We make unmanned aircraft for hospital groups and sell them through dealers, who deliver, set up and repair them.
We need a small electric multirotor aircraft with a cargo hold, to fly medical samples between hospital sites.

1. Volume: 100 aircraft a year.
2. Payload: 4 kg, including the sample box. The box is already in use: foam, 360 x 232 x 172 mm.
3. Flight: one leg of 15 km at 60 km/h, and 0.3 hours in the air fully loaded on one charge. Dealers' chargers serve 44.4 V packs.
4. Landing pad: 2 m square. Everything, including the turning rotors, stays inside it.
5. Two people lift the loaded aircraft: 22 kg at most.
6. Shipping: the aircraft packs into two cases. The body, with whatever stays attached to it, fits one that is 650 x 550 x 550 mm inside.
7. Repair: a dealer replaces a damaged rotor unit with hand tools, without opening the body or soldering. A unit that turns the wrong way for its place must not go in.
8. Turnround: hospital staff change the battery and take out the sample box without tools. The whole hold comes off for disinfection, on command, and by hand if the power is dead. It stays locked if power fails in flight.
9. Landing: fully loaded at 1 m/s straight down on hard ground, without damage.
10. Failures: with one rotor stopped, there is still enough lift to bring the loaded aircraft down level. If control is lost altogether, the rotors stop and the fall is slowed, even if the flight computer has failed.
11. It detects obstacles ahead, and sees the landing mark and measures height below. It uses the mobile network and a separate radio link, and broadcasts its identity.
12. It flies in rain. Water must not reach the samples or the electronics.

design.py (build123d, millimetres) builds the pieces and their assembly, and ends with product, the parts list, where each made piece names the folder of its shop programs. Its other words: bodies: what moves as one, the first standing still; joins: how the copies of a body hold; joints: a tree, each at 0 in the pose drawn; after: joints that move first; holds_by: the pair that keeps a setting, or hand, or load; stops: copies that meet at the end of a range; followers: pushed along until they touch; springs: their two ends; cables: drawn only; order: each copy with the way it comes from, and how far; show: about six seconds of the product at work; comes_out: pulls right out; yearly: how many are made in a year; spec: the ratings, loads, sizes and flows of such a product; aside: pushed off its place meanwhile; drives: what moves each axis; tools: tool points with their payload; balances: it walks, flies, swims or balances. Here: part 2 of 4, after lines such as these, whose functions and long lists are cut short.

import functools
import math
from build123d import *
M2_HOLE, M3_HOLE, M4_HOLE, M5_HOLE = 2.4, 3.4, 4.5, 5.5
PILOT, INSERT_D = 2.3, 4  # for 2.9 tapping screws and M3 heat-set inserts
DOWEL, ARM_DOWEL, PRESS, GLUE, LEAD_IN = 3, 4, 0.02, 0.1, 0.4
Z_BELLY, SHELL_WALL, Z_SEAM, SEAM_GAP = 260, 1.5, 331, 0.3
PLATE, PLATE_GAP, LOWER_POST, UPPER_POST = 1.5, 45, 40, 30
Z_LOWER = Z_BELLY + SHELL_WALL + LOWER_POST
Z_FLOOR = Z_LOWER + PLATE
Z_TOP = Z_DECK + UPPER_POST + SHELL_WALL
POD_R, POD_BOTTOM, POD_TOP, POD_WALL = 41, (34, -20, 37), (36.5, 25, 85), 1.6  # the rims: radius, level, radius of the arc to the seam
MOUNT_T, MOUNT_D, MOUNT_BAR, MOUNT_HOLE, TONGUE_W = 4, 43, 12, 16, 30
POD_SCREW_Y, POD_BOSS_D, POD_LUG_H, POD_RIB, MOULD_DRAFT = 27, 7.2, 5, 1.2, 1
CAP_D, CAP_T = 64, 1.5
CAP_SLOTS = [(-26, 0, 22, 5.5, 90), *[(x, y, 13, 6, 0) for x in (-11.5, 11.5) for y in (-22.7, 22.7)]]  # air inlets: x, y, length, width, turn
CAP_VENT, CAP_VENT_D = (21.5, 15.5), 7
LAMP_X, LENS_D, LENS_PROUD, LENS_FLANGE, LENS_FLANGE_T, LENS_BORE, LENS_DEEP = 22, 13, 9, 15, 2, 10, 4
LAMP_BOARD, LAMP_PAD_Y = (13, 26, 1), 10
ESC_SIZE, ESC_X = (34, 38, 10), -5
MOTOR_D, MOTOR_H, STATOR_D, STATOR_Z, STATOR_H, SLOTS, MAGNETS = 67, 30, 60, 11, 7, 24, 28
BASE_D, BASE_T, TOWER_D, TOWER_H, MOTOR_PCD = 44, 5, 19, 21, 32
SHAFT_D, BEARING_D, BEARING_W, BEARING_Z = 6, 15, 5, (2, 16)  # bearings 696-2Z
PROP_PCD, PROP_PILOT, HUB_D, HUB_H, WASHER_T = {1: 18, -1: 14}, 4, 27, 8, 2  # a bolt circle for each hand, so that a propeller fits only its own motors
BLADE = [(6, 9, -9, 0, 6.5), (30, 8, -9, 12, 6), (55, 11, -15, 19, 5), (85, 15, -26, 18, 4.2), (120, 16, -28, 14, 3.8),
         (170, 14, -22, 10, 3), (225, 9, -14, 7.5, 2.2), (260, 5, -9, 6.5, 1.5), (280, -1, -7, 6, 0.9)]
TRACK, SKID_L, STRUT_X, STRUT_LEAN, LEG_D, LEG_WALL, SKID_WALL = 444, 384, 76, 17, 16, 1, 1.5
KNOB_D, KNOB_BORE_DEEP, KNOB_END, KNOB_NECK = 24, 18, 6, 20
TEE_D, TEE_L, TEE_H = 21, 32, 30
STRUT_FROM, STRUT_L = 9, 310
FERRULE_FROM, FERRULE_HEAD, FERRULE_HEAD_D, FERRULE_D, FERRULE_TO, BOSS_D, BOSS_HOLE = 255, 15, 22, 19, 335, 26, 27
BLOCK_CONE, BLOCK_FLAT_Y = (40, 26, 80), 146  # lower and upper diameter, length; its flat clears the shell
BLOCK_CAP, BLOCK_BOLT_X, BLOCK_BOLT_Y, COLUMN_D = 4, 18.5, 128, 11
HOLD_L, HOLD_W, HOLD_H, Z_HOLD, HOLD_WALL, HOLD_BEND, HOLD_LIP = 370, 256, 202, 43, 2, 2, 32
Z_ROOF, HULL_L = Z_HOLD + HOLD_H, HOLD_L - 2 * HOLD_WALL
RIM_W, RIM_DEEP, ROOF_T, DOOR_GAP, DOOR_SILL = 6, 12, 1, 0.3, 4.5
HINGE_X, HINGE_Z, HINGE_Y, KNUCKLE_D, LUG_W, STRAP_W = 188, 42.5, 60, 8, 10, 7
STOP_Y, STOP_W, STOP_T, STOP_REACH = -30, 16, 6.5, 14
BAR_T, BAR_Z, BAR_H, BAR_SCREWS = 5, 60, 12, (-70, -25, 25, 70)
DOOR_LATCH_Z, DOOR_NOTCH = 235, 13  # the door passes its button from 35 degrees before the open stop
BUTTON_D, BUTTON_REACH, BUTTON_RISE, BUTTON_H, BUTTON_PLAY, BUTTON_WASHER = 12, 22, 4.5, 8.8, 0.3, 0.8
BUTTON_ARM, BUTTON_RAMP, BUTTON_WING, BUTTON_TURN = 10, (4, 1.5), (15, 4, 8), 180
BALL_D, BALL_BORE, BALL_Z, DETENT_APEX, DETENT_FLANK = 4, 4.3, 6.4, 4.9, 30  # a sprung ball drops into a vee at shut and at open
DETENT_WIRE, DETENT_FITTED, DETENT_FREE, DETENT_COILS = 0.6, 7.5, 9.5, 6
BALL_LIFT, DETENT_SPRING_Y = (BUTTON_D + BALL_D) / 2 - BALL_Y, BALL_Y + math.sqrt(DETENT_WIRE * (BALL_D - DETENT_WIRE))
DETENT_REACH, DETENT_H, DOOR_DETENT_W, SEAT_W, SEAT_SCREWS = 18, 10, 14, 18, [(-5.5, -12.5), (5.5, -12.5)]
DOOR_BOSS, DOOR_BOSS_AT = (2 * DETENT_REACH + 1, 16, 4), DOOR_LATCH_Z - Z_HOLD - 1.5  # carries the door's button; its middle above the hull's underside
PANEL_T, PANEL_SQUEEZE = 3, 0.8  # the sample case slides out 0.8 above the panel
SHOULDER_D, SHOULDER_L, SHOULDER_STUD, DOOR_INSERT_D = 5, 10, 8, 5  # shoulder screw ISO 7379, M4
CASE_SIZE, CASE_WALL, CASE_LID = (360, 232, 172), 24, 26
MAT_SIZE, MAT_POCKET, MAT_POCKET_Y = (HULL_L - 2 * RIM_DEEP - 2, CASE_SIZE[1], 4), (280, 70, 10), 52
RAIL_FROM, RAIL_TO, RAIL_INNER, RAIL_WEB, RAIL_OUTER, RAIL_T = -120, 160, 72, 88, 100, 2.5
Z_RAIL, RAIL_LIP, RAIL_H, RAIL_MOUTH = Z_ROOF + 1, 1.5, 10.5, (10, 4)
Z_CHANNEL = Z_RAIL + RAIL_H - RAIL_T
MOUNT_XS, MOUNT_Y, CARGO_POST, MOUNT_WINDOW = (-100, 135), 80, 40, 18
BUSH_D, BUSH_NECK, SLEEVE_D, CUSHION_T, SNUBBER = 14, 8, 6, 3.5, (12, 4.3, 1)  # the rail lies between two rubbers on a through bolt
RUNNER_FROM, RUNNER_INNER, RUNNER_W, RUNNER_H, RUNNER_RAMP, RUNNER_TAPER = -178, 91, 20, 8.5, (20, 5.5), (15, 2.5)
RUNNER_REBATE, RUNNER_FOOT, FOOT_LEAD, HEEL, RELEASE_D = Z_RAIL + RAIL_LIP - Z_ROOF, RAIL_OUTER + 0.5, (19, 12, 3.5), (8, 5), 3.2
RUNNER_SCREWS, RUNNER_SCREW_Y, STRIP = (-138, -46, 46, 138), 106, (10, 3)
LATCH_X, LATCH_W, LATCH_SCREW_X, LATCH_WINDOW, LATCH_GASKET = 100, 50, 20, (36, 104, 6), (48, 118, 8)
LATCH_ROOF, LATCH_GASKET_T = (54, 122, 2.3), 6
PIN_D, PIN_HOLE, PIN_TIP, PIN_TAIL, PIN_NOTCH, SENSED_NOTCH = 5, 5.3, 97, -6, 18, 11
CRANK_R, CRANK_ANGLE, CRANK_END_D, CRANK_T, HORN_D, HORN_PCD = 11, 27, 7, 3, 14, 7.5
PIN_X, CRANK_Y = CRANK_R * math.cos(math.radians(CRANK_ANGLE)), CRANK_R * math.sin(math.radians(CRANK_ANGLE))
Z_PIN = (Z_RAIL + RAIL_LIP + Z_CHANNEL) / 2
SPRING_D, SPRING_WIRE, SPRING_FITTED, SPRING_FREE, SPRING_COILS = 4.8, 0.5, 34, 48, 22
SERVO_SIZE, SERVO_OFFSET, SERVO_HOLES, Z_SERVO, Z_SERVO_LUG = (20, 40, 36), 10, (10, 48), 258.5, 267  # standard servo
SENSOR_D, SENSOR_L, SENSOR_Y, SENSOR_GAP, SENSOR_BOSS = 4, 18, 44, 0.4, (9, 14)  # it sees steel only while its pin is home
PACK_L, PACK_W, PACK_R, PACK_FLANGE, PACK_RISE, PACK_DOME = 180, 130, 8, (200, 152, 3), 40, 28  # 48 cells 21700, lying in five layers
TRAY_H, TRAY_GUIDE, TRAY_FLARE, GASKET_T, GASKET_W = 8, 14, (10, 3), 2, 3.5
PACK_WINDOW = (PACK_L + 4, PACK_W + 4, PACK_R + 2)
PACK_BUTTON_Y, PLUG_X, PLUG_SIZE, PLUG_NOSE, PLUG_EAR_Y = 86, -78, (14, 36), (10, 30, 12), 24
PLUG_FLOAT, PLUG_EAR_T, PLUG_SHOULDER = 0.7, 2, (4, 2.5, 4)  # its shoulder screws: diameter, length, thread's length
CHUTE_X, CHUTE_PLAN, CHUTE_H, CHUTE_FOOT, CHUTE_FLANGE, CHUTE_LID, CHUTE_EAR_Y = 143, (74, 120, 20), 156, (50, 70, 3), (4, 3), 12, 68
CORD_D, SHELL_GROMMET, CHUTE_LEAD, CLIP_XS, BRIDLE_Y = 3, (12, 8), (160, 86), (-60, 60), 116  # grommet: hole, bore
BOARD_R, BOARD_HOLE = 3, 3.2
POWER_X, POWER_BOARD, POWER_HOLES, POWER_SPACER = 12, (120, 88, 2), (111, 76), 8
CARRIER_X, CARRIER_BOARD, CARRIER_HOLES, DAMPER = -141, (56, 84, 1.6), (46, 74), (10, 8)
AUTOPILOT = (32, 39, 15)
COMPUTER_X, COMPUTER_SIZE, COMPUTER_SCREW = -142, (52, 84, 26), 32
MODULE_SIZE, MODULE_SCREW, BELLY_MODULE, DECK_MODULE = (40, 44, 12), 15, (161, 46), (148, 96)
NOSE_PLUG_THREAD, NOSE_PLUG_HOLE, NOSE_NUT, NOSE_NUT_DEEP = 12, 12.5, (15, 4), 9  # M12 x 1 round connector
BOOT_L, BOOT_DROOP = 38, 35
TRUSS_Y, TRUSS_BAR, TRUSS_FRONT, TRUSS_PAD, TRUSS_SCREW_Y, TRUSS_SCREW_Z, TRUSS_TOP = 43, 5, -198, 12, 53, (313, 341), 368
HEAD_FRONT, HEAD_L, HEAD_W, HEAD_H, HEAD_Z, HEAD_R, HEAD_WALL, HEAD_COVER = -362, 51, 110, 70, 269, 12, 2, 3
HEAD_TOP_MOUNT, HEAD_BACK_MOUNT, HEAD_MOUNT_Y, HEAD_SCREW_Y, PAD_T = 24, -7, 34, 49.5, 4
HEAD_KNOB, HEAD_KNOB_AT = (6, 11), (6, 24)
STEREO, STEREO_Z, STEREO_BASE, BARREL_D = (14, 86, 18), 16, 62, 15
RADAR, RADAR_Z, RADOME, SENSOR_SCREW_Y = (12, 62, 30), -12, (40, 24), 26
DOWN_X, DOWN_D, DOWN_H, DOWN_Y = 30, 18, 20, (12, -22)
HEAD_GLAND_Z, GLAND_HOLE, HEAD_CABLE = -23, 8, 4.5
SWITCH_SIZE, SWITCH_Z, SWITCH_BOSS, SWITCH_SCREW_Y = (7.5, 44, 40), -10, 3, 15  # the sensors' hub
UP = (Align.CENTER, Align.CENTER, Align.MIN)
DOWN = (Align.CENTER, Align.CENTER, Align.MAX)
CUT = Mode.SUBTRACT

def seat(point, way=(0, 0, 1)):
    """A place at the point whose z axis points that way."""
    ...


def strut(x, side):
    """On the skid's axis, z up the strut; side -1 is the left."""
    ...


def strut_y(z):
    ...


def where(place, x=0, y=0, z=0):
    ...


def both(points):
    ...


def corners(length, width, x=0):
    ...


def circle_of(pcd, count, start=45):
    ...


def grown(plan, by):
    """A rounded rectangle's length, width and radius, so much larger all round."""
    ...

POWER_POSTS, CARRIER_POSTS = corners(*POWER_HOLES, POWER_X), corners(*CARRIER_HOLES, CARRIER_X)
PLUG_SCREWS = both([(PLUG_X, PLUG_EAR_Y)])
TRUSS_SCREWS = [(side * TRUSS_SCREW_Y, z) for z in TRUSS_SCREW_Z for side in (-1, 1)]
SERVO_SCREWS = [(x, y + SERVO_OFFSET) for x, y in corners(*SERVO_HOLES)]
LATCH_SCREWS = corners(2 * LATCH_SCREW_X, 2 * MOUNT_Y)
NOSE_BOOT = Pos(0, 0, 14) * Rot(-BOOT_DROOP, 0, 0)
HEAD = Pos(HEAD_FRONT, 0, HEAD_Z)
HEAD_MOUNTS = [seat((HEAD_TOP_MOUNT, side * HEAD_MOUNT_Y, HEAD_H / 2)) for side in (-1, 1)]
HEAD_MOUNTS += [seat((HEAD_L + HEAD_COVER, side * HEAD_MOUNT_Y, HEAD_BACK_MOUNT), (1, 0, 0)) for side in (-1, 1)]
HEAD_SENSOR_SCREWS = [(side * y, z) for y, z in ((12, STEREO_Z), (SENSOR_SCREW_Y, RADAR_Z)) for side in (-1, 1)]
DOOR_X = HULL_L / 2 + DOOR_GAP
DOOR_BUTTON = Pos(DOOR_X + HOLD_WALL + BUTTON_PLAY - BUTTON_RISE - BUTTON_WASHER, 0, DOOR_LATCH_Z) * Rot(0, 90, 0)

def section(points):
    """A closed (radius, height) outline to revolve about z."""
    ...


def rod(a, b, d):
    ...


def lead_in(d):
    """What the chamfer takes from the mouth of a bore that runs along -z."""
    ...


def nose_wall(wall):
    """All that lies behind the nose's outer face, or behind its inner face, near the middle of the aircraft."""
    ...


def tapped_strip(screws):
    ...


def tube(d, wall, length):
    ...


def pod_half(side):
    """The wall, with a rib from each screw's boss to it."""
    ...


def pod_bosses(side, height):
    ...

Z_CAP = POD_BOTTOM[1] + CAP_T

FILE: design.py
def make_pod_bowl():
    with BuildPart() as bowl:
        add(pod_half(-1))
        with BuildSketch(Plane.XY.offset(POD_BOTTOM[1])):  # the ledge for the cap
            Circle(POD_BOTTOM[0] - 0.4)
            Circle(CAP_D / 2 - 1.8, mode=CUT)
        extrude(amount=CAP_T + 1.4)
        with BuildSketch(Plane.XY.offset(Z_CAP)):
            Circle(POD_BOTTOM[0] + 1)
            Circle(CAP_D / 2, mode=CUT)
        extrude(amount=1.4)
        add(pod_bosses(-1, -MOUNT_T / 2 - Z_CAP))
        with Locations(both([(0, POD_SCREW_Y)])):
            Cone(M3_HOLE / 2, M3_HOLE / 2 + 0.2, -Z_CAP, align=DOWN, mode=CUT)
        with Locations((0, 0, Z_CAP)):
            Cylinder(CAP_D / 2 + 0.2, CAP_T, align=DOWN, mode=CUT)
    return bowl.part


def make_pod_cap():  # the controller's heat sink; the motor's bell draws its cooling air in through 470 mm2 of slots, which also drain the pod
    with BuildPart() as cap:
        with BuildSketch():
            Circle(CAP_D / 2)
            with Locations((LAMP_X, 0)):
                Circle(LENS_D / 2 + GLUE, mode=CUT)
            with Locations(both([(0, POD_SCREW_Y)])):
                Circle(M3_HOLE / 2, mode=CUT)
            with Locations(both([CAP_VENT])):
                Circle(CAP_VENT_D / 2, mode=CUT)
            for x, y, length, width, turn in CAP_SLOTS:
                with Locations((x, y)):
                    SlotOverall(length, width, rotation=turn, mode=CUT)
        extrude(amount=CAP_T)
    return cap.part


def make_lens():  # the dome points to +z from the flange's seat
    r, tip = LENS_D / 2, LENS_PROUD + CAP_T
    with BuildPart() as lens:
        with BuildSketch(Plane.XZ):
            with BuildLine():
                Polyline((0, tip), (0, LENS_DEEP - LENS_FLANGE_T), (LENS_BORE / 2, LENS_DEEP - LENS_FLANGE_T), (LENS_BORE / 2, -LENS_FLANGE_T),
                         (LENS_FLANGE / 2, -LENS_FLANGE_T), (LENS_FLANGE / 2, 0), (r, 0), (r, tip - r))
                RadiusArc((r, tip - r), (0, tip), -r)
            make_face()
        revolve(axis=Axis.Z)
    return lens.part


def bare_board(size, holes=None):
    with BuildPart() as board:
        with BuildSketch():
            RectangleRounded(size[0], size[1], BOARD_R)
            if holes:
                with Locations(corners(*holes)):
                    Circle(BOARD_HOLE / 2, mode=CUT)
        extrude(amount=size[2])
    return board.part


def make_lamp_board():
    return bare_board(LAMP_BOARD)


def make_speed_controller():  # potted, with a finned top
    with BuildPart() as esc:
        Box(*ESC_SIZE, align=UP)
        fillet(esc.edges().filter_by(Axis.Z), 3)
        with Locations((0, 0, ESC_SIZE[2])):
            with GridLocations(1, 6, 1, 5):
                Box(ESC_SIZE[0] - 8, 3, 1.5, align=DOWN, mode=CUT)
    return esc.part


# ---------------------------------------------------------------- bought motor and propeller


def make_motor_base():
    with BuildPart() as base:
        with BuildSketch():
            Circle(BASE_D / 2)
            with Locations(circle_of(MOTOR_PCD, 4)):
                Circle(2, mode=CUT)
            with Locations(circle_of(MOTOR_PCD, 4, 0)):
                Circle(4, mode=CUT)
        extrude(amount=BASE_T)
        Cylinder(TOWER_D / 2, TOWER_H, align=UP)
        Cylinder(BEARING_D / 2 - 1.5, TOWER_H, align=UP, mode=CUT)
        Cylinder(BEARING_D / 2, BEARING_Z[0] + BEARING_W, align=UP, mode=CUT)
        with Locations((0, 0, BEARING_Z[1])):
            Cylinder(BEARING_D / 2, BEARING_W, align=UP, mode=CUT)
    return base.part


def make_motor_stator():
    with BuildPart() as core:
        with BuildSketch(Plane.XY.offset(STATOR_Z)):
            Circle(STATOR_D / 2 - 11)
            with PolarLocations(STATOR_D / 2 - 6.5, SLOTS):
                Rectangle(11, 2)
            with PolarLocations(STATOR_D / 2 - 0.8, SLOTS):
                Rectangle(1.4, 5.6)
            Circle(TOWER_D / 2, mode=CUT)
        extrude(amount=STATOR_H)
    return core.part


def make_motor_winding():
    with BuildPart() as winding:
        with Locations((0, 0, STATOR_Z + STATOR_H / 2)):
            with PolarLocations(STATOR_D / 2 - 6, SLOTS):
                Box(8.6, 4.6, STATOR_H + 5)
                Box(8.6, 2, STATOR_H, mode=CUT)
        with BuildSketch(Plane.XY.offset(STATOR_Z - 3.2)):  # the ring of coil ends
            Circle(STATOR_D / 2 - 4)
            Circle(STATOR_D / 2 - 6.5, mode=CUT)
        extrude(amount=1.4)
    return winding.part


def make_motor_bearing():
    bore, r, w = SHAFT_D / 2 + 0.02, BEARING_D / 2, BEARING_W
    with BuildPart() as bearing:
        revolve(section([(bore, 0), (4.4, 0), (4.4, 0.5), (6.2, 0.5), (6.2, 0), (r, 0), (r, w), (6.2, w), (6.2, w - 0.5), (4.4, w - 0.5), (4.4, w), (bore, w)]), Axis.Z)
    return bearing.part


def make_motor_bell(hand):
    r, shaft, hub, rim = MOTOR_D / 2, SHAFT_D / 2, HUB_D / 2, STATOR_Z - 2
    with BuildPart() as bell:
        revolve(section([(0, 0.5), (4.2, 0.5), (4.2, BEARING_Z[0] - 0.05), (shaft, BEARING_Z[0] - 0.05), (shaft, TOWER_H + 0.05), (4.2, TOWER_H + 0.05), (4.2, TOWER_H + 2),
                         (r - 3, TOWER_H + 2), (r - 1.3, TOWER_H), (r - 1.3, rim), (r, rim), (r, TOWER_H + 3), (r - 2, TOWER_H + 5), (hub, TOWER_H + 6.5), (hub, MOTOR_H),
                         (PROP_PILOT / 2 - 0.02, MOTOR_H), (PROP_PILOT / 2 - 0.02, MOTOR_H + 6), (0, MOTOR_H + 6)]), Axis.Z)
        with Locations((0, 0, STATOR_Z + STATOR_H / 2)):
            with PolarLocations(STATOR_D / 2 + 1.5, MAGNETS):
                Box(2, 5, STATOR_H + 1)
        with BuildSketch(Plane.XY.offset(TOWER_H + 1)):  # cooling windows and the propeller's threads
            with Locations(circle_of(45, 8, 0)):
                Circle(6.5)
            with Locations(circle_of(PROP_PCD[hand], 4)):
                Circle(1.5)
        extrude(amount=MOTOR_H - TOWER_H, mode=CUT)
    return bell.part


def aerofoil(radius, lead, trail, angle, thick, hand):
    """A cambered blade section across x."""
    rise, camber = math.tan(math.radians(angle)), 0.03 * (lead - trail) * (angle > 0)

    def point(t, face):
        y = lead + (trail - lead) * t
        return (radius, hand * y, HUB_H / 2 + y * rise + 4 * camber * t * (1 - t) + face * (0.15 + (thick / 2 - 0.15) * 2.6 * math.sqrt(t) * (1 - t)))

    upper, lower = ([point(t, face) for t in (0, 0.04, 0.15, 0.35, 0.65, 1)] for face in (1, -1))
    return Wire([Edge.make_spline(upper), Edge.make_line(upper[-1], lower[-1]), Edge.make_spline(lower[::-1]), Edge.make_line(lower[0], upper[0])])


def make_propeller(hand):
    blade = Solid.make_loft([aerofoil(*row, hand) for row in BLADE])
    with BuildPart() as propeller:
        Cylinder(HUB_D / 2, HUB_H, align=UP)
        with PolarLocations(0, 2):
            add(blade)
        with Locations((0, 0, HUB_H)):  # the seats of washer and bell are flat
            Cylinder(HUB_D / 2 + 1, 3, align=UP, mode=CUT)
        Cylinder(HUB_D / 2 + 1, 3, align=DOWN, mode=CUT)
        Cylinder(PROP_PILOT / 2, HUB_H, align=UP, mode=CUT)
        with Locations(circle_of(PROP_PCD[hand], 4)):
            Cylinder(1.6, HUB_H, align=UP, mode=CUT)
    return propeller.part


def make_propeller_washer():  # has both hands' holes; a clockwise rotor takes it turned by 45 degrees
    with BuildPart() as washer:
        with BuildSketch():
            Circle(HUB_D / 2)
            with Locations((0, 0), *circle_of(PROP_PCD[1], 4), *circle_of(PROP_PCD[-1], 4, 0)):
                Circle(M3_HOLE / 2, mode=CUT)
        extrude(amount=WASHER_T)
    return washer.part


# ---------------------------------------------------------------- landing gear


def make_leg_block():  # between the plates, about the strut's axis at the floor; thickest at the mouth, where the leg levers on it
    axis = Pos(0, strut_y(Z_FLOOR), -Z_FLOOR) * strut(0, -1)
    columns = [(i * BLOCK_BOLT_X, strut_y(Z_FLOOR) - BLOCK_BOLT_Y) for i in (-1, 1)]
    with BuildPart() as block:
        with Locations(axis * Pos(0, 0, FERRULE_FROM + 30)):
            Cone(BLOCK_CONE[0] / 2, BLOCK_CONE[1] / 2, BLOCK_CONE[2], align=UP)
        with Locations((0, strut_y(Z_FLOOR) - BLOCK_FLAT_Y, 0)):
            Box(100, 100, PLATE_GAP, align=(Align.CENTER, Align.MIN, Align.MIN), mode=Mode.INTERSECT)
        with Locations((0, columns[0][1], 0)):
            Box(2 * BLOCK_BOLT_X, COLUMN_D - 2, PLATE_GAP, align=UP)
        with Locations(columns):
            Cylinder(COLUMN_D / 2, PLATE_GAP, align=UP)
            Cylinder(M4_HOLE / 2, PLATE_GAP, align=UP, mode=CUT)
        with Locations(axis * Pos(0, 0, FERRULE_TO)):
            Cylinder(FERRULE_D / 2 + 0.15, 50, align=DOWN, mode=CUT)
            Cylinder(M5_HOLE / 2, 20, mode=CUT)
        with Locations(axis * Pos(0, 0, FERRULE_TO + BLOCK_CAP)):
            Cylinder(5.5, 30, align=UP, mode=CUT)
    return block.part


def make_leg_boss():  # its slanted top lies under the lower plate
    shoulder, bore = FERRULE_FROM + FERRULE_HEAD, FERRULE_D / 2 + GLUE
    with BuildPart() as boss:
        revolve(section([(bore, LEAD_IN), (bore + LEAD_IN, 0), (BOSS_D / 2 - 1, 0), (BOSS_D / 2, 2), (BOSS_D / 2, 45), (bore, 45)]), Axis.Z)
        split(bisect_by=Plane((strut(0, -1) * Pos(0, 0, shoulder)).inverse() * Pos(0, 0, Z_LOWER - 0.2)), keep=Keep.BOTTOM)
    return boss.part


FERRULE_L, FERRULE_BORE_DEEP = FERRULE_TO - FERRULE_FROM, STRUT_FROM + STRUT_L - FERRULE_FROM


def make_ferrule():
    r, head, bore = FERRULE_D / 2, FERRULE_HEAD_D / 2, (LEG_D + GLUE) / 2
    with BuildPart() as ferrule:
        revolve(section([(bore + 0.4, 0), (head - 1, 0), (head, 1), (head, FERRULE_HEAD), (r, FERRULE_HEAD), (r, FERRULE_L - 1), (r - 1, FERRULE_L),
                         (2.5, FERRULE_L), (2.5, FERRULE_BORE_DEEP), (bore, FERRULE_BORE_DEEP), (bore, 0.4)]), Axis.Z)
    return ferrule.part


def make_strut():
    return tube(LEG_D, LEG_WALL, STRUT_L)


def make_skid():
    return tube(LEG_D, SKID_WALL, SKID_L)


def make_tee():
    with BuildPart() as tee:
        Cylinder(TEE_D / 2, TEE_L, rotation=(0, 90, 0))
        Cylinder(TEE_D / 2 - 0.3, TEE_H, align=UP)
        chamfer([e for e in tee.edges().filter_by(GeomType.CIRCLE) if abs(e.arc_center.X) > TEE_L / 2 - 0.1 or e.arc_center.Z > TEE_H - 0.1], 0.8)
        Cylinder(LEG_D / 2 + GLUE, TEE_L, rotation=(0, 90, 0), mode=CUT)
        with Locations((0, 0, STRUT_FROM)):
            Cylinder(LEG_D / 2 + GLUE, TEE_H, align=UP, mode=CUT)
        Cylinder(LEG_D / 2 - LEG_WALL, TEE_H, align=UP, mode=CUT)
        with Locations((0, 0, TEE_H), *[seat((i * TEE_L / 2, 0, 0), (i, 0, 0)) for i in (-1, 1)]):
            add(lead_in(LEG_D + 2 * GLUE), mode=CUT)
    return tee.part


def make_skid_knob():  # about the skid's end, which points to +z
    r, centre = KNOB_D / 2, KNOB_END - KNOB_D / 2
    with BuildPart() as knob:
        with Locations((0, 0, centre)):
            Sphere(r)
            Cylinder(KNOB_NECK / 2, KNOB_BORE_DEEP + centre, align=DOWN)
        Cylinder(LEG_D / 2, 2 * KNOB_BORE_DEEP, align=DOWN, mode=CUT)
    return knob.part


# ---------------------------------------------------------------- hold


def make_hull():  # about the middle of its underside
    with BuildPart() as hull:
        with BuildSketch(Plane.YZ):
            with Locations((0, HOLD_H / 2)):
                RectangleRounded(HOLD_W, HOLD_H, HOLD_BEND + HOLD_WALL)
                RectangleRounded(HOLD_W - 2 * HOLD_WALL, HOLD_H - 2 * HOLD_WALL, HOLD_BEND, mode=CUT)
            with Locations((0, HOLD_H)):
                Rectangle(HOLD_W - 2 * HOLD_LIP, 4 * HOLD_WALL, mode=CUT)
        extrude(amount=HULL_L / 2, both=True)
        with Locations([(x, y, HOLD_H) for x, y in both([(x, RUNNER_SCREW_Y) for x in RUNNER_SCREWS])]):
            Cylinder(M3_HOLE / 2, 4 * HOLD_WALL, mode=CUT)
    return hull.part


def make_hold_front():
    with BuildPart() as front:
        with BuildSketch():
            RectangleRounded(HOLD_W, HOLD_H, HOLD_BEND + HOLD_WALL)
        extrude(amount=HOLD_WALL)
    return front.part


def make_hold_roof():
    with BuildPart() as roof:
        with BuildSketch():
            RectangleRounded(HULL_L - 2 * RIM_DEEP - 0.4, HOLD_W - 2 * (HOLD_WALL + HOLD_BEND), 1)
            with Locations(both([(x, RUNNER_SCREW_Y) for x in RUNNER_SCREWS])):
                Circle(M3_HOLE / 2, mode=CUT)
        extrude(amount=ROOF_T)
    return roof.part


def make_floor_mat():  # damps the case
    with BuildPart() as mat:
        with BuildSketch():
            RectangleRounded(*MAT_SIZE)
            with Locations(both([(0, MAT_POCKET_Y)])):
                RectangleRounded(*MAT_POCKET, mode=CUT)
        extrude(amount=RIM_W)
    return mat.part


def make_front_rim():  # stiffens the end of the hull; about the hull's underside, x from its end inward
    width, height = HOLD_W - 2 * HOLD_WALL, HOLD_H - 2 * HOLD_WALL
    with BuildPart() as rim:
        with BuildSketch(Plane.YZ):
            with Locations((0, HOLD_H / 2)):
                RectangleRounded(width - GLUE, height - GLUE, HOLD_BEND)
                RectangleRounded(width - 2 * RIM_W, height - 2 * RIM_W, 2, mode=CUT)
        extrude(amount=RIM_DEEP)
    return rim.part


def make_door_rim():  # the front rim with hinge lugs and the turn button's boss, stops and detent; x from the hull's end outward
    hinge, latch = (HINGE_X - HULL_L / 2, HINGE_Z - Z_HOLD), Pos(-HULL_L / 2, 0, -Z_HOLD) * DOOR_BUTTON
    with BuildPart() as rim:
        add(Pos(-RIM_DEEP, 0, 0) * make_front_rim())
        with BuildSketch(Plane.YZ):
            with Locations((0, DOOR_BOSS_AT)):
                RectangleRounded(*DOOR_BOSS)
        extrude(amount=-RIM_DEEP)
        with Locations(latch):
            add(detent_block(DOOR_DETENT_W, HULL_L / 2 - RIM_DEEP - DOOR_BUTTON.position.X))
            Cylinder(BUTTON_D / 2 + 0.4, DETENT_H, align=UP, mode=CUT)
            Cylinder(DOOR_INSERT_D / 2, RIM_DEEP, align=DOWN, mode=CUT)
        for side in (-1, 1):
            with BuildSketch(Plane.XZ.offset(side * HINGE_Y)):
                Polygon((-2, HOLD_WALL + 0.5), (0.3, HOLD_WALL + 0.5), (0.3, hinge[1]), hinge, (hinge[0], hinge[1] + KNUCKLE_D / 2 - 0.2), (0.3, HOLD_WALL + RIM_W - 0.5), (-2, HOLD_WALL + RIM_W - 0.5), align=None)
                with Locations(hinge):
                    Circle(KNUCKLE_D / 2)
                    Circle(DOWEL / 2, mode=CUT)
            extrude(amount=LUG_W / 2, both=True)
    return rim.part


def make_door():  # flat, about the middle of the hold's lower edge; its y is the height
    with BuildPart() as door:
        with BuildSketch():
            with Locations((0, (HOLD_H + DOOR_SILL) / 2)):
                RectangleRounded(HOLD_W, HOLD_H - DOOR_SILL, HOLD_BEND + HOLD_WALL)
            with Locations((-HINGE_Y, 0), (HINGE_Y, 0)):
                RectangleRounded(LUG_W + 2, 21, 1, mode=CUT)
            with Locations(((DOOR_NOTCH - DETENT_REACH - 1) / 2, HOLD_H)):
                RectangleRounded(DETENT_REACH + 1 + DOOR_NOTCH, 2 * (Z_ROOF - DOOR_LATCH_Z + 1) + DOOR_DETENT_W, 1, mode=CUT)
            with Locations([(y, BAR_Z - Z_HOLD) for y in BAR_SCREWS]):
                Circle(M3_HOLE / 2, mode=CUT)
        extrude(amount=HOLD_WALL)
    return door.part


def make_door_panel():  # foam on the door's inside, placed like the door and drawn as cut; the door rim squeezes its edges
    opening = (HOLD_W - 2 * (HOLD_WALL + RIM_W), HOLD_H - 2 * (HOLD_WALL + RIM_W), 2)
    with BuildPart() as panel:
        with BuildSketch():
            with Locations((0, HOLD_H / 2)):
                RectangleRounded(*grown(opening, PANEL_SQUEEZE))
            with Locations((0, DOOR_BOSS_AT)):
                RectangleRounded(*grown(DOOR_BOSS, -PANEL_SQUEEZE), mode=CUT)
            with Locations([(y, BAR_Z - Z_HOLD) for y in BAR_SCREWS]):  # room for the heads of the door's screws
                Circle(3.5, mode=CUT)
        extrude(amount=-PANEL_T)
    return panel.part


def make_hinge_bar():  # about the hinge's axis: four straps, and the tab that stops the door level
    back, level, heel = DOOR_X + HOLD_WALL - HINGE_X, BAR_Z - HINGE_Z, Z_HOLD - HINGE_Z
    with BuildPart() as bar:
        with BuildSketch(Plane.YZ.offset(back)):
            with Locations((0, level)):
                RectangleRounded(2 * HINGE_Y + LUG_W + 2 * STRAP_W + 10, BAR_H, 3)
        extrude(amount=BAR_T)
        for y in (side * HINGE_Y + i * (LUG_W + STRAP_W + 0.6) / 2 for side in (-1, 1) for i in (-1, 1)):
            with BuildSketch(Plane.XZ.offset(y)):
                with Locations((back, 0)):
                    Rectangle(BAR_T, level - BAR_H / 2 + 1, align=Align.MIN)
                Circle(KNUCKLE_D / 2)
                Circle(DOWEL / 2 + 0.12, mode=CUT)
            extrude(amount=STRAP_W / 2, both=True)
        with Locations((-heel, STOP_Y, -STOP_REACH)):
            Box(STOP_T, STOP_W, STOP_REACH + level + BAR_H / 2, align=(Align.MIN, Align.CENTER, Align.MIN))
        with Locations([seat((back, y, level), (1, 0, 0)) for y in BAR_SCREWS]):
            Cylinder(INSERT_D / 2, BAR_T, align=UP, mode=CUT)
    return bar.part


def make_turn_button():  # holds the door, and in two more copies the battery; a ramp runs round the underside of its arm
    run, rise = BUTTON_RAMP
    with BuildPart() as button:
        for z, less in ((BUTTON_RISE, run), (BUTTON_RISE + rise, 0), (BUTTON_H, 0)):
            with BuildSketch(Plane.XY.offset(z)):
                with Locations(((BUTTON_REACH - BUTTON_ARM / 2) / 2, 0)):
                    SlotCenterToCenter(BUTTON_REACH - BUTTON_ARM / 2, BUTTON_ARM - 2 * less)
        loft(ruled=True)
        Cylinder(BUTTON_D / 2, BUTTON_H, align=UP)
        with Locations((BUTTON_D / 2, 0, BUTTON_H)):
            Box(*BUTTON_WING, align=(Align.MIN, Align.CENTER, Align.MIN))
        with BuildSketch():  # the detent's vees
            with PolarLocations(DETENT_APEX, 2, start_angle=90):
                half = 2 / math.tan(math.radians(DETENT_FLANK))
                Polygon((0, 0), (2, -half), (2, half), align=None)
        extrude(amount=BUTTON_H, mode=CUT)
        Cylinder(SHOULDER_D / 2 + 0.12, BUTTON_H, align=UP, mode=CUT)
    return button.part


def detent_block(width, foot=0):
    """About a button's axis: its face stops the arm at shut and at open, and its bore holds ball and spring."""
    with BuildPart() as block:
        with Locations((0, -DETENT_REACH, foot)):
            Box(width, DETENT_REACH - BUTTON_ARM / 2, DETENT_H - foot, align=(Align.CENTER, Align.MIN, Align.MIN))
        fillet(block.edges().filter_by(Axis.Z).group_by(Axis.Y)[0], 2)
        Cylinder(BUTTON_D / 2 + 0.4, DETENT_H, align=UP, mode=CUT)
        with Locations(toward_ball()):
            Cylinder(BALL_BORE / 2, DETENT_SPRING_Y + DETENT_FITTED, align=UP, mode=CUT)
    return block.part


def toward_ball(distance=0):
    return Pos(0, -distance, BALL_Z) * Rot(90, 0, 0)


def make_button_seat():  # beside a battery button, screwed from under the shell
    with BuildPart() as block:
        add(detent_block(SEAT_W))
        with Locations(SEAT_SCREWS):
            Cylinder(PILOT / 2, DETENT_H - 1, align=UP, mode=CUT)
    return block.part


def make_detent_spring():
    return tube(BALL_D, DETENT_WIRE, DETENT_FITTED)


def make_detent_ball():
    with BuildPart() as ball:
        Sphere(BALL_D / 2)
    return ball.part


def make_sample_case():
    with BuildPart() as case:
        Box(CASE_SIZE[0], CASE_SIZE[1], CASE_SIZE[2] - CASE_LID, align=UP)
        fillet(case.edges().filter_by(Axis.Z), 12)
        with Locations((0, 0, CASE_WALL)):
            Box(CASE_SIZE[0] - 2 * CASE_WALL, CASE_SIZE[1] - 2 * CASE_WALL, CASE_SIZE[2], align=UP, mode=CUT)
        with Locations((CASE_SIZE[0] / 2, 0, CASE_SIZE[2] / 2)):  # finger grip
            Box(24, 90, 22, mode=CUT)
    return case.part


def make_case_lid():
    with BuildPart() as lid:
        Box(CASE_SIZE[0], CASE_SIZE[1], CASE_LID, align=UP)
        fillet(lid.edges().filter_by(Axis.Z), 12)
        Box(CASE_SIZE[0] - 2 * CASE_WALL, CASE_SIZE[1] - 2 * CASE_WALL, 8, align=DOWN)
    return lid.part

# ---------------------------------------------------------------- rails and latch

RAIL_SECTION = [(RAIL_INNER, RAIL_H - RAIL_T), (RAIL_WEB, RAIL_H - RAIL_T), (RAIL_WEB, 0), (RAIL_OUTER, 0), (RAIL_OUTER, RAIL_LIP), (RAIL_WEB + RAIL_T, RAIL_LIP),
                (RAIL_WEB + RAIL_T, RAIL_H - RAIL_T), (RAIL_OUTER, RAIL_H - RAIL_T), (RAIL_OUTER, RAIL_H), (RAIL_INNER, RAIL_H)]


def make_rail(side):
    with BuildPart() as rail:
        with BuildSketch(Plane.YZ.offset(RAIL_FROM)):
            Polygon(*[(side * y, z) for y, z in RAIL_SECTION[::side]], align=None)
        extrude(amount=RAIL_TO - RAIL_FROM)
        with BuildSketch(Plane.XZ):  # the mouth: a slope that guides the hold's roof under the rail
            Polygon((RAIL_TO - RAIL_MOUTH[0], 0), (RAIL_TO, 0), (RAIL_TO, RAIL_MOUTH[1]), align=None)
        extrude(amount=RAIL_OUTER, both=True, mode=CUT)
        for d, spots in rail_holes(side):
            with Locations(spots):
                Cylinder(d / 2, RAIL_H, align=UP, mode=CUT)
        with Locations((LATCH_X + side * PIN_X, side * (RAIL_WEB + RAIL_T / 2), Z_PIN - Z_RAIL)):
            Cylinder(PIN_HOLE / 2, RAIL_T, rotation=(90, 0, 0), mode=CUT)
    return rail.part


def rail_holes(side):
    """For the rubber mounts and the latch housing."""
    return [(BUSH_NECK, [(x, side * MOUNT_Y) for x in MOUNT_XS]), (M3_HOLE, [(LATCH_X + i * LATCH_SCREW_X, side * MOUNT_Y) for i in (-1, 1)])]


def make_cargo_mount():  # about the rail's underside; a rubber bush on a flanged steel sleeve, which the bolt clamps
    top, bore = Z_LOWER - CARGO_POST - Z_CHANNEL, SNUBBER[1] / 2
    with BuildPart() as bush:
        revolve(section([(bore, -CUSHION_T), (SLEEVE_D / 2, -CUSHION_T), (SLEEVE_D / 2, 0), (BUSH_NECK / 2, 0), (BUSH_NECK / 2, RAIL_T),
                         (BUSH_D / 2, RAIL_T), (BUSH_D / 2, top), (bore, top)]), Axis.Z)
    return bush.part


def make_cargo_cushion():  # carries the rail in compression
    return tube(SNUBBER[0], (SNUBBER[0] - SLEEVE_D) / 2, CUSHION_T)


def make_snubber_washer():  # wider than the rail's hole, so the hold stays on if the rubber fails
    return tube(SNUBBER[0], (SNUBBER[0] - SNUBBER[1]) / 2, SNUBBER[2])


def make_left_rail():
    return make_rail(-1)


def make_right_rail():
    return make_rail(1)


def runner_outline(side):
    """A bar with a ramp in front that centres it and pushes the latch pin back, the pin's notch, and behind a relief the heel that stops on the rail's end."""
    notch, half, outer = LATCH_X + side * PIN_X, PIN_D / 2 + 0.2, RUNNER_INNER + RUNNER_W
    floor, heel = PIN_TIP + 2.5, RUNNER_INNER - HEEL[1]
    points = [(RUNNER_FROM, outer), (RUNNER_FROM, RUNNER_INNER + RUNNER_RAMP[1]), (RUNNER_FROM + RUNNER_RAMP[0], RUNNER_INNER),
              (notch - half, RUNNER_INNER), (notch - half, floor), (notch + half, floor), (notch + half, RUNNER_INNER),
              (RAIL_TO - 2 * half, RUNNER_INNER), (RAIL_TO - 2 * half, RUNNER_INNER + half), (RAIL_TO, RUNNER_INNER + half), (RAIL_TO, heel),
              (RAIL_TO + HEEL[0], heel), (RAIL_TO + HEEL[0], outer)]
    with BuildSketch() as outline:
        Polygon(*[(x, side * y) for x, y in points[::side]], align=None)
        fillet([v for v in outline.vertices() if min(abs(abs(v.Y) - y) for y in (floor, RUNNER_INNER + half)) < 0.01], 2.2)
    return outline.sketch


def foot_edge(past):
    """The front and the tapered inner edge of the foot that a runner stands on, running so far past the piece."""
    start, length, taper = FOOT_LEAD
    x = RUNNER_FROM + start
    return [(x, RUNNER_INNER + RUNNER_W + past), (x, RUNNER_FOOT + taper), (x + length, RUNNER_FOOT), (RAIL_TO + HEEL[0] + past, RUNNER_FOOT)]


def make_runner(side):
    length, taper = RUNNER_TAPER
    with BuildPart() as runner:
        extrude(runner_outline(side), amount=RUNNER_H)
        with BuildSketch():  # the rebate that rides on the rail's lip
            edge = foot_edge(1)
            Polygon(*[(x, side * y) for x, y in [*edge, (edge[-1][0], 0), (RUNNER_FROM - 1, 0), (RUNNER_FROM - 1, edge[0][1])][::-side]], align=None)
        extrude(amount=RUNNER_REBATE, mode=CUT)
        with BuildSketch(Plane.XZ):  # the tongue's nose tapers above and below
            for z, sense in ((RUNNER_REBATE, 1), (RUNNER_H, -1)):
                Polygon(*[(RUNNER_FROM, z), (RUNNER_FROM + length, z), (RUNNER_FROM, z + sense * taper)][::sense], align=None)
        extrude(amount=RUNNER_INNER + RUNNER_W, both=True, mode=CUT)
        with Locations([(x, side * RUNNER_SCREW_Y) for x in RUNNER_SCREWS]):
            Cylinder(M3_HOLE / 2, RUNNER_H, align=UP, mode=CUT)
        with Locations(seat((LATCH_X + side * PIN_X, side * PIN_TIP, Z_PIN - Z_ROOF), (0, side, 0))):  # hand release: a 3 mm rod pushes the latch pin back
            Cylinder(RELEASE_D / 2, RUNNER_W, align=UP, mode=CUT)
    return runner.part


def make_left_runner():
    return make_runner(-1)


def make_right_runner():
    return make_runner(1)


def make_backing_strip():
    return tapped_strip(RUNNER_SCREWS)


def make_latch_housing():  # about the crank's axis at the level of the pins
    bottom, top = Z_RAIL - Z_PIN, Z_CHANNEL - Z_PIN
    with BuildPart() as housing:
        with BuildSketch(Plane.XY.offset(bottom)):
            Rectangle(2 * PIN_X + 12, 2 * RAIL_WEB - 0.4)
            with Locations(both([(0, MOUNT_Y - 0.2)])):
                RectangleRounded(LATCH_W, 2 * (RAIL_WEB - MOUNT_Y), 3)
            with Locations(both([(0, 58)])):
                RectangleRounded(8, 26, 3, mode=CUT)
        extrude(amount=top - bottom)
        with BuildSketch(Plane.XY.offset(bottom)):
            RectangleRounded(LATCH_ROOF[0], 78, 5)
        extrude(amount=top - bottom)
        with BuildSketch(Plane.XY.offset(top)):  # the roof, on which the gasket lies
            RectangleRounded(*LATCH_ROOF[:2], 5)
        extrude(amount=LATCH_ROOF[2])
        with Locations([(0, SERVO_OFFSET + i * (SERVO_HOLES[1] / 2 + 0.3), 0) for i in (-1, 1)]):  # towers for the servo
            Box(SERVO_SIZE[0] - 2, 8, Z_SERVO_LUG - Z_PIN, align=UP)
        with Locations([(x, y, Z_SERVO_LUG - Z_PIN) for x, y in SERVO_SCREWS]):
            Cylinder(PILOT / 2, 9, align=DOWN, mode=CUT)
        with BuildSketch(Plane.XY.offset(bottom + 1.5)):  # room for the crank
            RectangleRounded(2 * CRANK_R + CRANK_END_D + 2, SERVO_SIZE[0], 3)
        extrude(amount=20, mode=CUT)
        for turn in (0, 180):
            with Locations(Rot(0, 0, turn) * Pos(PIN_X, PIN_TAIL - SPRING_FITTED, 0) * Rot(-90, 0, 0)):
                Cylinder(PIN_HOLE / 2, 2 * RAIL_WEB, align=UP, mode=CUT)
            with Locations(Rot(0, 0, turn) * Pos(PIN_X, SENSOR_Y, top)):
                Cylinder(SENSOR_BOSS[0] / 2, SENSOR_BOSS[1] - top, align=UP)
                Cylinder(SENSOR_D / 2 + GLUE, 2 * (top - 1), mode=CUT)
                Cylinder(SENSOR_D / 2 + GLUE, SENSOR_L, align=UP, mode=CUT)
        with Locations([(x, y, bottom) for x, y in LATCH_SCREWS]):
            Cylinder(INSERT_D / 2, RAIL_H, align=UP, mode=CUT)
    return housing.part


def make_latch_gasket():  # foam round the belly's window, drawn as thick as it is cut, into both roof and belly, which squeeze it by a third
    with BuildPart() as gasket:
        with BuildSketch():
            RectangleRounded(*LATCH_GASKET)
            RectangleRounded(*LATCH_WINDOW, mode=CUT)
        extrude(amount=LATCH_GASKET_T)
    return gasket.part


PIN_NOTCHES = [(CRANK_Y - CRANK_END_D / 2, PIN_NOTCH), (SENSOR_Y + SENSOR_D / 2 + 0.5, SENSED_NOTCH)]  # start and length


def make_latch_pin():  # along z; the crank's end lies in the long notch, which lets the pin be pushed in without it; the short one comes under the sensor
    r = PIN_D / 2
    with BuildPart() as pin:
        revolve(section([(0, PIN_TAIL), (r - 0.3, PIN_TAIL), (r, PIN_TAIL + 0.3), (r, PIN_TIP - 1.5), (r - 1.5, PIN_TIP), (0, PIN_TIP)]), Axis.Z)
        for start, length in PIN_NOTCHES:
            with Locations((0, 0, start)):
                Box(PIN_D, r, length, align=(Align.CENTER, Align.MAX, Align.MIN), mode=CUT)
    return pin.part


def make_latch_spring():
    return tube(SPRING_D, SPRING_WIRE, SPRING_FITTED)


def make_latch_crank():
    with BuildPart() as crank:
        with BuildSketch():
            Circle(HORN_D / 2)
            Rectangle(2 * CRANK_R, 3.6)
            with Locations((-CRANK_R, 0), (CRANK_R, 0)):
                Circle(CRANK_END_D / 2)
            with Locations(circle_of(HORN_PCD, 2, 90)):
                Circle(M2_HOLE / 2, mode=CUT)
        extrude(amount=CRANK_T)
    return crank.part


Z_CRANK = Z_PIN + 0.25
Z_HORN = Z_CRANK + CRANK_T


def make_servo_case():  # upside down, about its shaft at the face that the shaft leaves
    with BuildPart() as case:
        with Locations((0, SERVO_OFFSET, 0)):
            Box(*SERVO_SIZE, align=UP)
        fillet(case.edges().filter_by(Axis.Z), 2)
        with Locations((0, SERVO_OFFSET, Z_SERVO_LUG - Z_SERVO)):
            Box(SERVO_SIZE[0] - 2, SERVO_HOLES[1] + 7, 2.5, align=UP)
        with Locations(SERVO_SCREWS):
            Cylinder(M3_HOLE / 2, SERVO_SIZE[2], align=UP, mode=CUT)
        Cylinder(3.03, 6, align=UP, mode=CUT)
    return case.part


def make_servo_horn():
    with BuildPart() as horn:
        Cylinder(HORN_D / 2, 3.5, align=UP)
        Cylinder(3, Z_SERVO - Z_HORN + 5.95, align=UP)
        with Locations(circle_of(HORN_PCD, 2, 90)):
            Cylinder(1, 3.5, align=UP, mode=CUT)
    return horn.part


def make_pin_sensor():
    with BuildPart() as sensor:
        Cylinder(SENSOR_D / 2, SENSOR_L, align=UP)
    return sensor.part


# ---------------------------------------------------------------- battery, parachute and avionics


def make_battery_tray():  # its corner posts flare wider than the shell's window, and centre the pack before it meets the plug
    waist = TRAY_H + TRAY_GUIDE
    with BuildPart() as tray:
        for floor, gap, mode in ((0, 3, Mode.ADD), (TRAY_H, 0.5, CUT)):
            for z, flare in ((floor, 0), (waist, 0), (waist + TRAY_FLARE[0], TRAY_FLARE[1])):
                with BuildSketch(Plane.XY.offset(z)):
                    RectangleRounded(*grown((PACK_L, PACK_W, PACK_R), gap + flare))
            loft(ruled=True, mode=mode)
        with BuildSketch(Plane.XY.offset(TRAY_H)):
            Rectangle(PACK_L - 50, PACK_W + 20)
            Rectangle(PACK_L + 20, PACK_W - 50)
        extrude(amount=TRAY_GUIDE + TRAY_FLARE[0], mode=CUT)
        with BuildSketch():  # windows between the ribs that carry the pack
            for x, length in ((POWER_X, POWER_HOLES[0] - 10), (POWER_X + POWER_HOLES[0] / 2 + 13, 16), (-58.5, 18)):
                with Locations((x, 0)):
                    RectangleRounded(length, POWER_HOLES[1] - 9, 4)
            with Locations(both([(0, 53)])):
                RectangleRounded(PACK_L - 8, 21, 6)
            with Locations((PLUG_X, 0)):
                room = 2 * (PLUG_FLOAT + GLUE)
                Rectangle(PLUG_SIZE[0] + room, PLUG_SIZE[1] + room)
        extrude(amount=TRAY_H, mode=CUT)
        with Locations((PLUG_X, 0, TRAY_H)):
            Box(PLUG_SIZE[0] + room, 2 * PLUG_EAR_Y + 10 + room, PLUG_EAR_T, align=DOWN, mode=CUT)
        with Locations(POWER_POSTS + PLUG_SCREWS):
            Cylinder(INSERT_D / 2, TRAY_H, align=UP, mode=CUT)
    return tray.part


def make_battery_socket():  # about the tray's top; it floats further than the pack can shift, so the tray takes the pack's loads
    with BuildPart() as socket:
        Box(*PLUG_NOSE, align=UP)
        chamfer(socket.edges().group_by(Axis.Z)[-1], 2)
        Box(*PLUG_SIZE, 32, align=DOWN)
        Box(PLUG_SIZE[0], 2 * PLUG_EAR_Y + 10, PLUG_EAR_T, align=DOWN)
        with Locations(both([(0, PLUG_EAR_Y)])):
            Cylinder(PLUG_SHOULDER[0] / 2 + PLUG_FLOAT, PLUG_EAR_T, align=DOWN, mode=CUT)
    return socket.part


def make_battery():  # its flange closes the body; its domed top has a handle
    flange = Z_TOP + GASKET_T - Z_FLOOR - TRAY_H
    top = flange + PACK_FLANGE[2] + PACK_RISE
    with BuildPart() as pack:
        with BuildSketch():
            RectangleRounded(PACK_L, PACK_W, PACK_R)
        extrude(amount=flange)
        chamfer(pack.edges().group_by(Axis.Z)[0], 1)
        with BuildSketch(Plane.XY.offset(flange)):
            RectangleRounded(*PACK_FLANGE[:2], PACK_R + 10)
        extrude(amount=PACK_FLANGE[2])
        for rise, less in ((-PACK_RISE, 0), (0, 0), (PACK_DOME, 30)):
            with BuildSketch(Plane.XY.offset(top + rise)):
                RectangleRounded(PACK_L + 8 - less, 2 * (PACK_BUTTON_Y - BUTTON_REACH - 1) - less, 24)
        loft(ruled=True)
        fillet(pack.edges().group_by(Axis.Z)[-1], 12)
        with BuildSketch(Plane.XY.offset(top + PACK_DOME)):
            with Locations(both([(0, 20)])):
                RectangleRounded(96, 24, 10)
        extrude(amount=-20, mode=CUT)
        with Locations((0, 0, top + PACK_DOME - 20)):
            Box(76, 30, 12, align=UP, mode=CUT)
        with Locations((PLUG_X, 0, 0)):
            Box(PLUG_NOSE[0] + 0.1, PLUG_NOSE[1] + 0.1, PLUG_NOSE[2] + 0.5, align=UP, mode=CUT)
        with Locations(PLUG_SCREWS):
            Cylinder(5.5, 4.5, align=UP, mode=CUT)
    return pack.part


def gasket(opening):
    """Foam round an opening in the top, drawn as thick as it is cut; a flange squeezes it by a third."""
    with BuildPart() as ring:
        with BuildSketch():
            RectangleRounded(*grown(opening, GASKET_W))
            RectangleRounded(*opening, mode=CUT)
        extrude(amount=GASKET_T + 1)
    return ring.part


def make_battery_gasket():
    return gasket(grown(PACK_WINDOW, 1))


def make_parachute():  # 1.3 litres; it drops in through the shell, stands on the lower plate, and is screwed down from above by its flange
    rim, (width, thick) = Z_TOP + GASKET_T - Z_FLOOR, CHUTE_FLANGE
    with BuildPart() as launcher:
        Box(*CHUTE_FOOT, align=UP)
        with BuildSketch(Plane.XY.offset(CHUTE_FOOT[2])):
            RectangleRounded(*CHUTE_PLAN)
        extrude(amount=CHUTE_H - CHUTE_FOOT[2] - CHUTE_LID)
        chamfer(launcher.edges().filter_by_position(Axis.Z, CHUTE_FOOT[2], CHUTE_FOOT[2]).filter_by(GeomType.CIRCLE), 1)
        with BuildSketch(Plane.XY.offset(CHUTE_H - CHUTE_LID)):
            RectangleRounded(*grown(CHUTE_PLAN, 1))
        extrude(amount=CHUTE_LID)
        fillet(launcher.edges().group_by(Axis.Z)[-1], 8)
        with BuildSketch(Plane.XY.offset(rim)):
            RectangleRounded(*grown(CHUTE_PLAN, width))
            SlotCenterToCenter(2 * CHUTE_EAR_Y, 12, rotation=90)
        extrude(amount=thick)
        with Locations([(0, side * CHUTE_EAR_Y, rim) for side in (-1, 1)]):
            Cylinder(3.8, GASKET_T, align=DOWN)
            Cylinder(M4_HOLE / 2, 2 * thick, mode=CUT)
        with Locations(seat((CHUTE_PLAN[0] / 2, 0, CHUTE_H - 2 * CHUTE_LID), (1, 0, 0))):  # the seat of the safety pin, which is out in flight
            Cylinder(5, 3, align=UP)
            Cylinder(1.5, 20, mode=CUT)
    return launcher.part


def make_parachute_gasket():
    return gasket(grown(CHUTE_PLAN, 0.5))


def make_shell_grommet():  # about the shell's outer face
    neck, bore = (d / 2 for d in SHELL_GROMMET)
    with BuildPart() as grommet:
        revolve(section([(bore, -SHELL_WALL - 1.5), (neck, -SHELL_WALL - 1.5), (neck + 1, -SHELL_WALL), (neck, -SHELL_WALL), (neck, 0),
                         (neck + 2, 0), (neck + 1, 1.5), (bore, 1.5)]), Axis.Z)
    return grommet.part


def make_bridle_clip():  # open at the top, so that the opening canopy pulls the cord out
    with BuildPart() as clip:
        Box(14, 12, 1, align=UP)
        Box(8, CORD_D + 2, CORD_D + 2, align=UP)
        with Locations((0, 0, 1 + CORD_D / 2)):
            Cylinder(CORD_D / 2, 8, rotation=(0, 90, 0), mode=CUT)
            Box(8, CORD_D - 1, CORD_D, align=UP, mode=CUT)
    return clip.part


def make_ball_damper():  # hollow; its necks button into the upper plate and the carrier board
    r, h, wall, top = DAMPER[0] / 2, DAMPER[1], 0.7, DAMPER[1] + CARRIER_BOARD[2]
    low, high = M3_HOLE / 2, BOARD_HOLE / 2
    with BuildPart() as damper:
        with BuildSketch(Plane.XZ):
            with BuildLine():
                Polyline((3, h), (high, h), (high, top), (high + 0.8, top), (1.3, top + 2), (0.6, top + 2), (0.6, h - wall), (2.7, h - wall))
                ThreePointArc((2.7, h - wall), (r - wall, h / 2), (2.7, wall))
                Polyline((2.7, wall), (0.6, wall), (0.6, -PLATE - 2), (1.3, -PLATE - 2), (low + 0.8, -PLATE), (low, -PLATE), (low, 0), (3, 0))
                ThreePointArc((3, 0), (r, h / 2), (3, h))
            make_face()
        revolve(axis=Axis.Z)
    return damper.part


def make_power_board():
    return bare_board(POWER_BOARD, POWER_HOLES)


def make_carrier_board():
    return bare_board(CARRIER_BOARD, CARRIER_HOLES)


def make_flight_controller():
    with BuildPart() as autopilot:
        Box(*AUTOPILOT, align=UP)
        fillet(autopilot.edges().filter_by(Axis.Z), 4)
        chamfer(autopilot.edges().group_by(Axis.Z)[-1], 2)
    return autopilot.part


def make_computer():  # its fins point away from the plate
    with BuildPart() as computer:
        Box(*COMPUTER_SIZE, align=UP)
        fillet(computer.edges().filter_by(Axis.Z), 3)
        with Locations((0, 0, COMPUTER_SIZE[2])):
            with GridLocations(1, 7, 1, 11):
                Box(COMPUTER_SIZE[0], 4.5, 9, align=DOWN, mode=CUT)
        with Locations(both([(0, COMPUTER_SCREW)])):
            Cylinder(1.5, 7, align=UP, mode=CUT)
    return computer.part


def make_module():  # the case of modem, radio, beacon and termination unit
    with BuildPart() as module:
        Box(*MODULE_SIZE, align=UP)
        fillet(module.edges().filter_by(Axis.Z), 3)
        chamfer(module.edges().group_by(Axis.Z)[-1], 1)
        with Locations((-MODULE_SCREW, 0), (MODULE_SCREW, 0)):
            Cylinder(1.5, 7, align=UP, mode=CUT)
    return module.part


# ---------------------------------------------------------------- nose, mast and antennas


def make_truss():  # about the top of the nose; two side frames, braced across
    top_pad, back_pad = [Vector(where(HEAD * HEAD_MOUNTS[i], z=DAMPER[1] + PAD_T / 2)) for i in (1, 3)]
    post = TRUSS_FRONT + 1
    a, b = Vector(post, TRUSS_Y, TRUSS_TOP - 3), Vector(post, TRUSS_Y, TRUSS_SCREW_Z[0])
    c, d = Vector(top_pad.X + 8, TRUSS_Y, top_pad.Z + 2), Vector(back_pad.X + 2, TRUSS_Y, back_pad.Z + 3)
    m, knee = a + (c - a) * 0.42, c + (b - c) * ((d.X - c.X) / (b.X - c.X))

    def other(p):
        return Vector(p.X, -p.Y, p.Z)

    thick, thin = [(a, c), (b, c), (b, d)], [(m, b), (knee, d), (a, other(m)), (b, other(d))]
    with BuildPart() as truss:
        for side in (-1, 1):
            with Locations((TRUSS_FRONT, side * (TRUSS_Y + TRUSS_SCREW_Y) / 2, TRUSS_SCREW_Z[0] - 6)):
                Box(TRUSS_PAD, 20, TRUSS_SCREW_Z[1] - TRUSS_SCREW_Z[0] + 12, align=(Align.MIN, Align.CENTER, Align.MIN))
            with BuildSketch(Plane.YZ.offset(TRUSS_FRONT)):  # the post tapers from the pad's width
                foot, middle = TRUSS_SCREW_Z[1] + 6, (TRUSS_Y + TRUSS_SCREW_Y) / 2
                Polygon(*[(side * y, z) for y, z in ((middle - 10, foot), (middle + 10, foot), (TRUSS_Y + 4, TRUSS_TOP), (TRUSS_Y - 4, TRUSS_TOP))][::side], align=None)
            extrude(amount=TRUSS_PAD)
        with Locations((top_pad.X + 2, 0, top_pad.Z)):
            Box(18, 2 * TRUSS_Y + 7, PAD_T)
        with Locations((back_pad.X, 0, back_pad.Z)):
            Box(PAD_T, 2 * TRUSS_Y + 7, 14)
        for bars, bar in ((thick, TRUSS_BAR), (thin, TRUSS_BAR - 1.4)):
            for p, q in bars:
                add(rod(p, q, bar))
                add(rod(other(p), other(q), bar - 0.1))
        add(rod(m, other(m), TRUSS_BAR - 1))
        with Locations(a, b, c, d, m, *map(other, (a, b, c, d, m))):
            Box(6.4, 6.4, 6.4)
        add(nose_wall(-GLUE), mode=CUT)
        with Locations([seat((TRUSS_FRONT, y, z), (1, 0, 0)) for y, z in TRUSS_SCREWS] + [HEAD * mount * Pos(0, 0, DAMPER[1]) for mount in HEAD_MOUNTS]):
            Cylinder(M3_HOLE / 2, 20, mode=CUT)
    with BuildPart() as placed:
        add(Pos(-TRUSS_FRONT, 0, -TRUSS_TOP) * truss.part)
    return placed.part


def make_head():  # about the middle of its face, open at the back
    with BuildPart() as head:
        with BuildSketch(Plane.YZ):
            RectangleRounded(HEAD_W, HEAD_H, HEAD_R)
        extrude(amount=HEAD_L)
        chamfer(head.edges().group_by(Axis.X)[0], 3)
        with BuildSketch(Plane.YZ.offset(HEAD_WALL + 1)):
            RectangleRounded(HEAD_W - 2 * HEAD_WALL, HEAD_H - 2 * HEAD_WALL, HEAD_R - HEAD_WALL)
            with Locations((-HEAD_SCREW_Y - 1, 0), (HEAD_SCREW_Y + 1, 0)):
                Circle(4, mode=CUT)
        extrude(amount=HEAD_L, mode=CUT)
        with Locations((HEAD_L / 2 + 2, 0, HEAD_H / 2)):  # ribs on the roof
            with GridLocations(1, 10, 1, 5):
                Box(HEAD_L - 12, 2.5, 4, align=UP)
        with Locations(above(both([HEAD_KNOB_AT]), HEAD_H / 2)):  # two knobs over the lenses
            Cylinder(HEAD_KNOB[0] / 2, HEAD_KNOB[1], align=UP)
        chamfer(head.edges().group_by(Axis.Z)[-1], 1)
        with Locations(HEAD_MOUNTS[:2]):
            Cylinder(4.5, 8, align=DOWN)
            Cylinder(INSERT_D / 2, 7, align=DOWN, mode=CUT)
        with BuildSketch(Plane.YZ):
            with Locations((-STEREO_BASE / 2, STEREO_Z), (STEREO_BASE / 2, STEREO_Z)):
                Circle(BARREL_D / 2 + 0.2)
            with Locations((0, RADAR_Z)):
                RectangleRounded(RADOME[0] + 0.4, RADOME[1] + 0.4, 3.2)
            with Locations(HEAD_SENSOR_SCREWS):
                Circle(M3_HOLE / 2)
        extrude(amount=HEAD_WALL + 1, mode=CUT)
        with Locations([(DOWN_X, y, -HEAD_H / 2) for y in DOWN_Y]):
            Cylinder(DOWN_D / 2 + GLUE, 2 * HEAD_WALL + 2, mode=CUT)
        with Locations([seat((HEAD_L, side * HEAD_SCREW_Y, 0), (1, 0, 0)) for side in (-1, 1)]):
            Cylinder(PILOT / 2, 9, align=DOWN, mode=CUT)
    return head.part


def make_head_cover():
    with BuildPart() as cover:
        with BuildSketch(Plane.YZ.offset(HEAD_L)):
            RectangleRounded(HEAD_W, HEAD_H, HEAD_R)
            with Locations((-HEAD_SCREW_Y, 0), (HEAD_SCREW_Y, 0)):
                Circle(M3_HOLE / 2, mode=CUT)
            with Locations((0, HEAD_GLAND_Z)):
                Circle(GLAND_HOLE / 2, mode=CUT)
        extrude(amount=HEAD_COVER)
        with Locations(HEAD_MOUNTS[2:]):
            Cylinder(4.5, 8, align=DOWN)
            Cylinder(INSERT_D / 2, 7, align=DOWN, mode=CUT)
        with Locations([seat((HEAD_L, side * SWITCH_SCREW_Y, 0), (1, 0, 0)) for side in (-1, 1)]):  # for the sensors' hub
            Cylinder(4, SWITCH_BOSS, align=DOWN)
            Cylinder(M3_HOLE / 2, 2 * max(SWITCH_BOSS, HEAD_COVER), mode=CUT)
    return cover.part


def make_sensor_hub():  # about its back, level with the screws
    with BuildPart() as hub:
        with Locations((0, 0, SWITCH_Z)):
            Box(*SWITCH_SIZE, align=(Align.MAX, Align.CENTER, Align.CENTER))
        fillet(hub.edges().filter_by(Axis.X), 3)
        with Locations([seat((0, side * SWITCH_SCREW_Y, 0), (1, 0, 0)) for side in (-1, 1)]):
            Cylinder(1.5, 6, align=DOWN, mode=CUT)
    return hub.part


def make_cable_grommet():
    bore, neck, lip = HEAD_CABLE / 2, GLAND_HOLE / 2, GLAND_HOLE / 2 + 1
    with BuildPart() as grommet:
        revolve(section([(bore, -1.5), (neck, -1.5), (lip, 0), (neck, 0), (neck, HEAD_COVER), (lip + 0.5, HEAD_COVER), (lip, HEAD_COVER + 2), (bore, HEAD_COVER + 3)]), Axis.Z)
    return grommet.part


def make_stereo_camera():  # looks along -x
    with BuildPart() as camera:
        Box(*STEREO, align=(Align.MIN, Align.CENTER, Align.CENTER))
        with Locations([seat((0, side * STEREO_BASE / 2, 0), (-1, 0, 0)) for side in (-1, 1)]):
            Cylinder(BARREL_D / 2, 10, align=UP)
            with Locations((0, 0, 10)):
                Cylinder(BARREL_D / 2 - 2, 2, align=DOWN, mode=CUT)
        with Locations([seat((0, y, 0), (1, 0, 0)) for y, _ in HEAD_SENSOR_SCREWS[:2]]):
            Cylinder(1.5, 7, align=UP, mode=CUT)
    return camera.part


def make_radar():
    with BuildPart() as radar:
        Box(*RADAR, align=(Align.MIN, Align.CENTER, Align.CENTER))
        with BuildSketch(Plane.YZ):
            RectangleRounded(*RADOME, 3)
        extrude(amount=-HEAD_WALL - 3)
        with Locations([seat((0, y, 0), (1, 0, 0)) for y, _ in HEAD_SENSOR_SCREWS[2:]]):
            Cylinder(1.5, 7, align=UP, mode=CUT)
    return radar.part


def make_down_sensor():  # the can of the landing camera and of the range finder, with its bezel below z = 0
    r = DOWN_D / 2
    with BuildPart() as can:
        revolve(section([(0, DOWN_H), (r, DOWN_H), (r, 0), (r + 2, 0), (r + 2, -4), (r + 1, -5), (r - 2, -5), (r - 3, -3), (0, -4)]), Axis.Z)
    return can.part


def make_nose_plug():  # screwed into the nose, with its plug and a boot that droops
    with BuildPart() as plug:
        Cylinder(NOSE_PLUG_THREAD / 2, 14, align=DOWN)
        Cylinder(8.5, 3, align=UP)
        Cylinder(7.5, 14, align=UP)
        with Locations((0, 0, 14)):
            Sphere(7)
        with Locations(NOSE_BOOT):
            Cone(6.8, 4, BOOT_L, align=UP)
    return plug.part
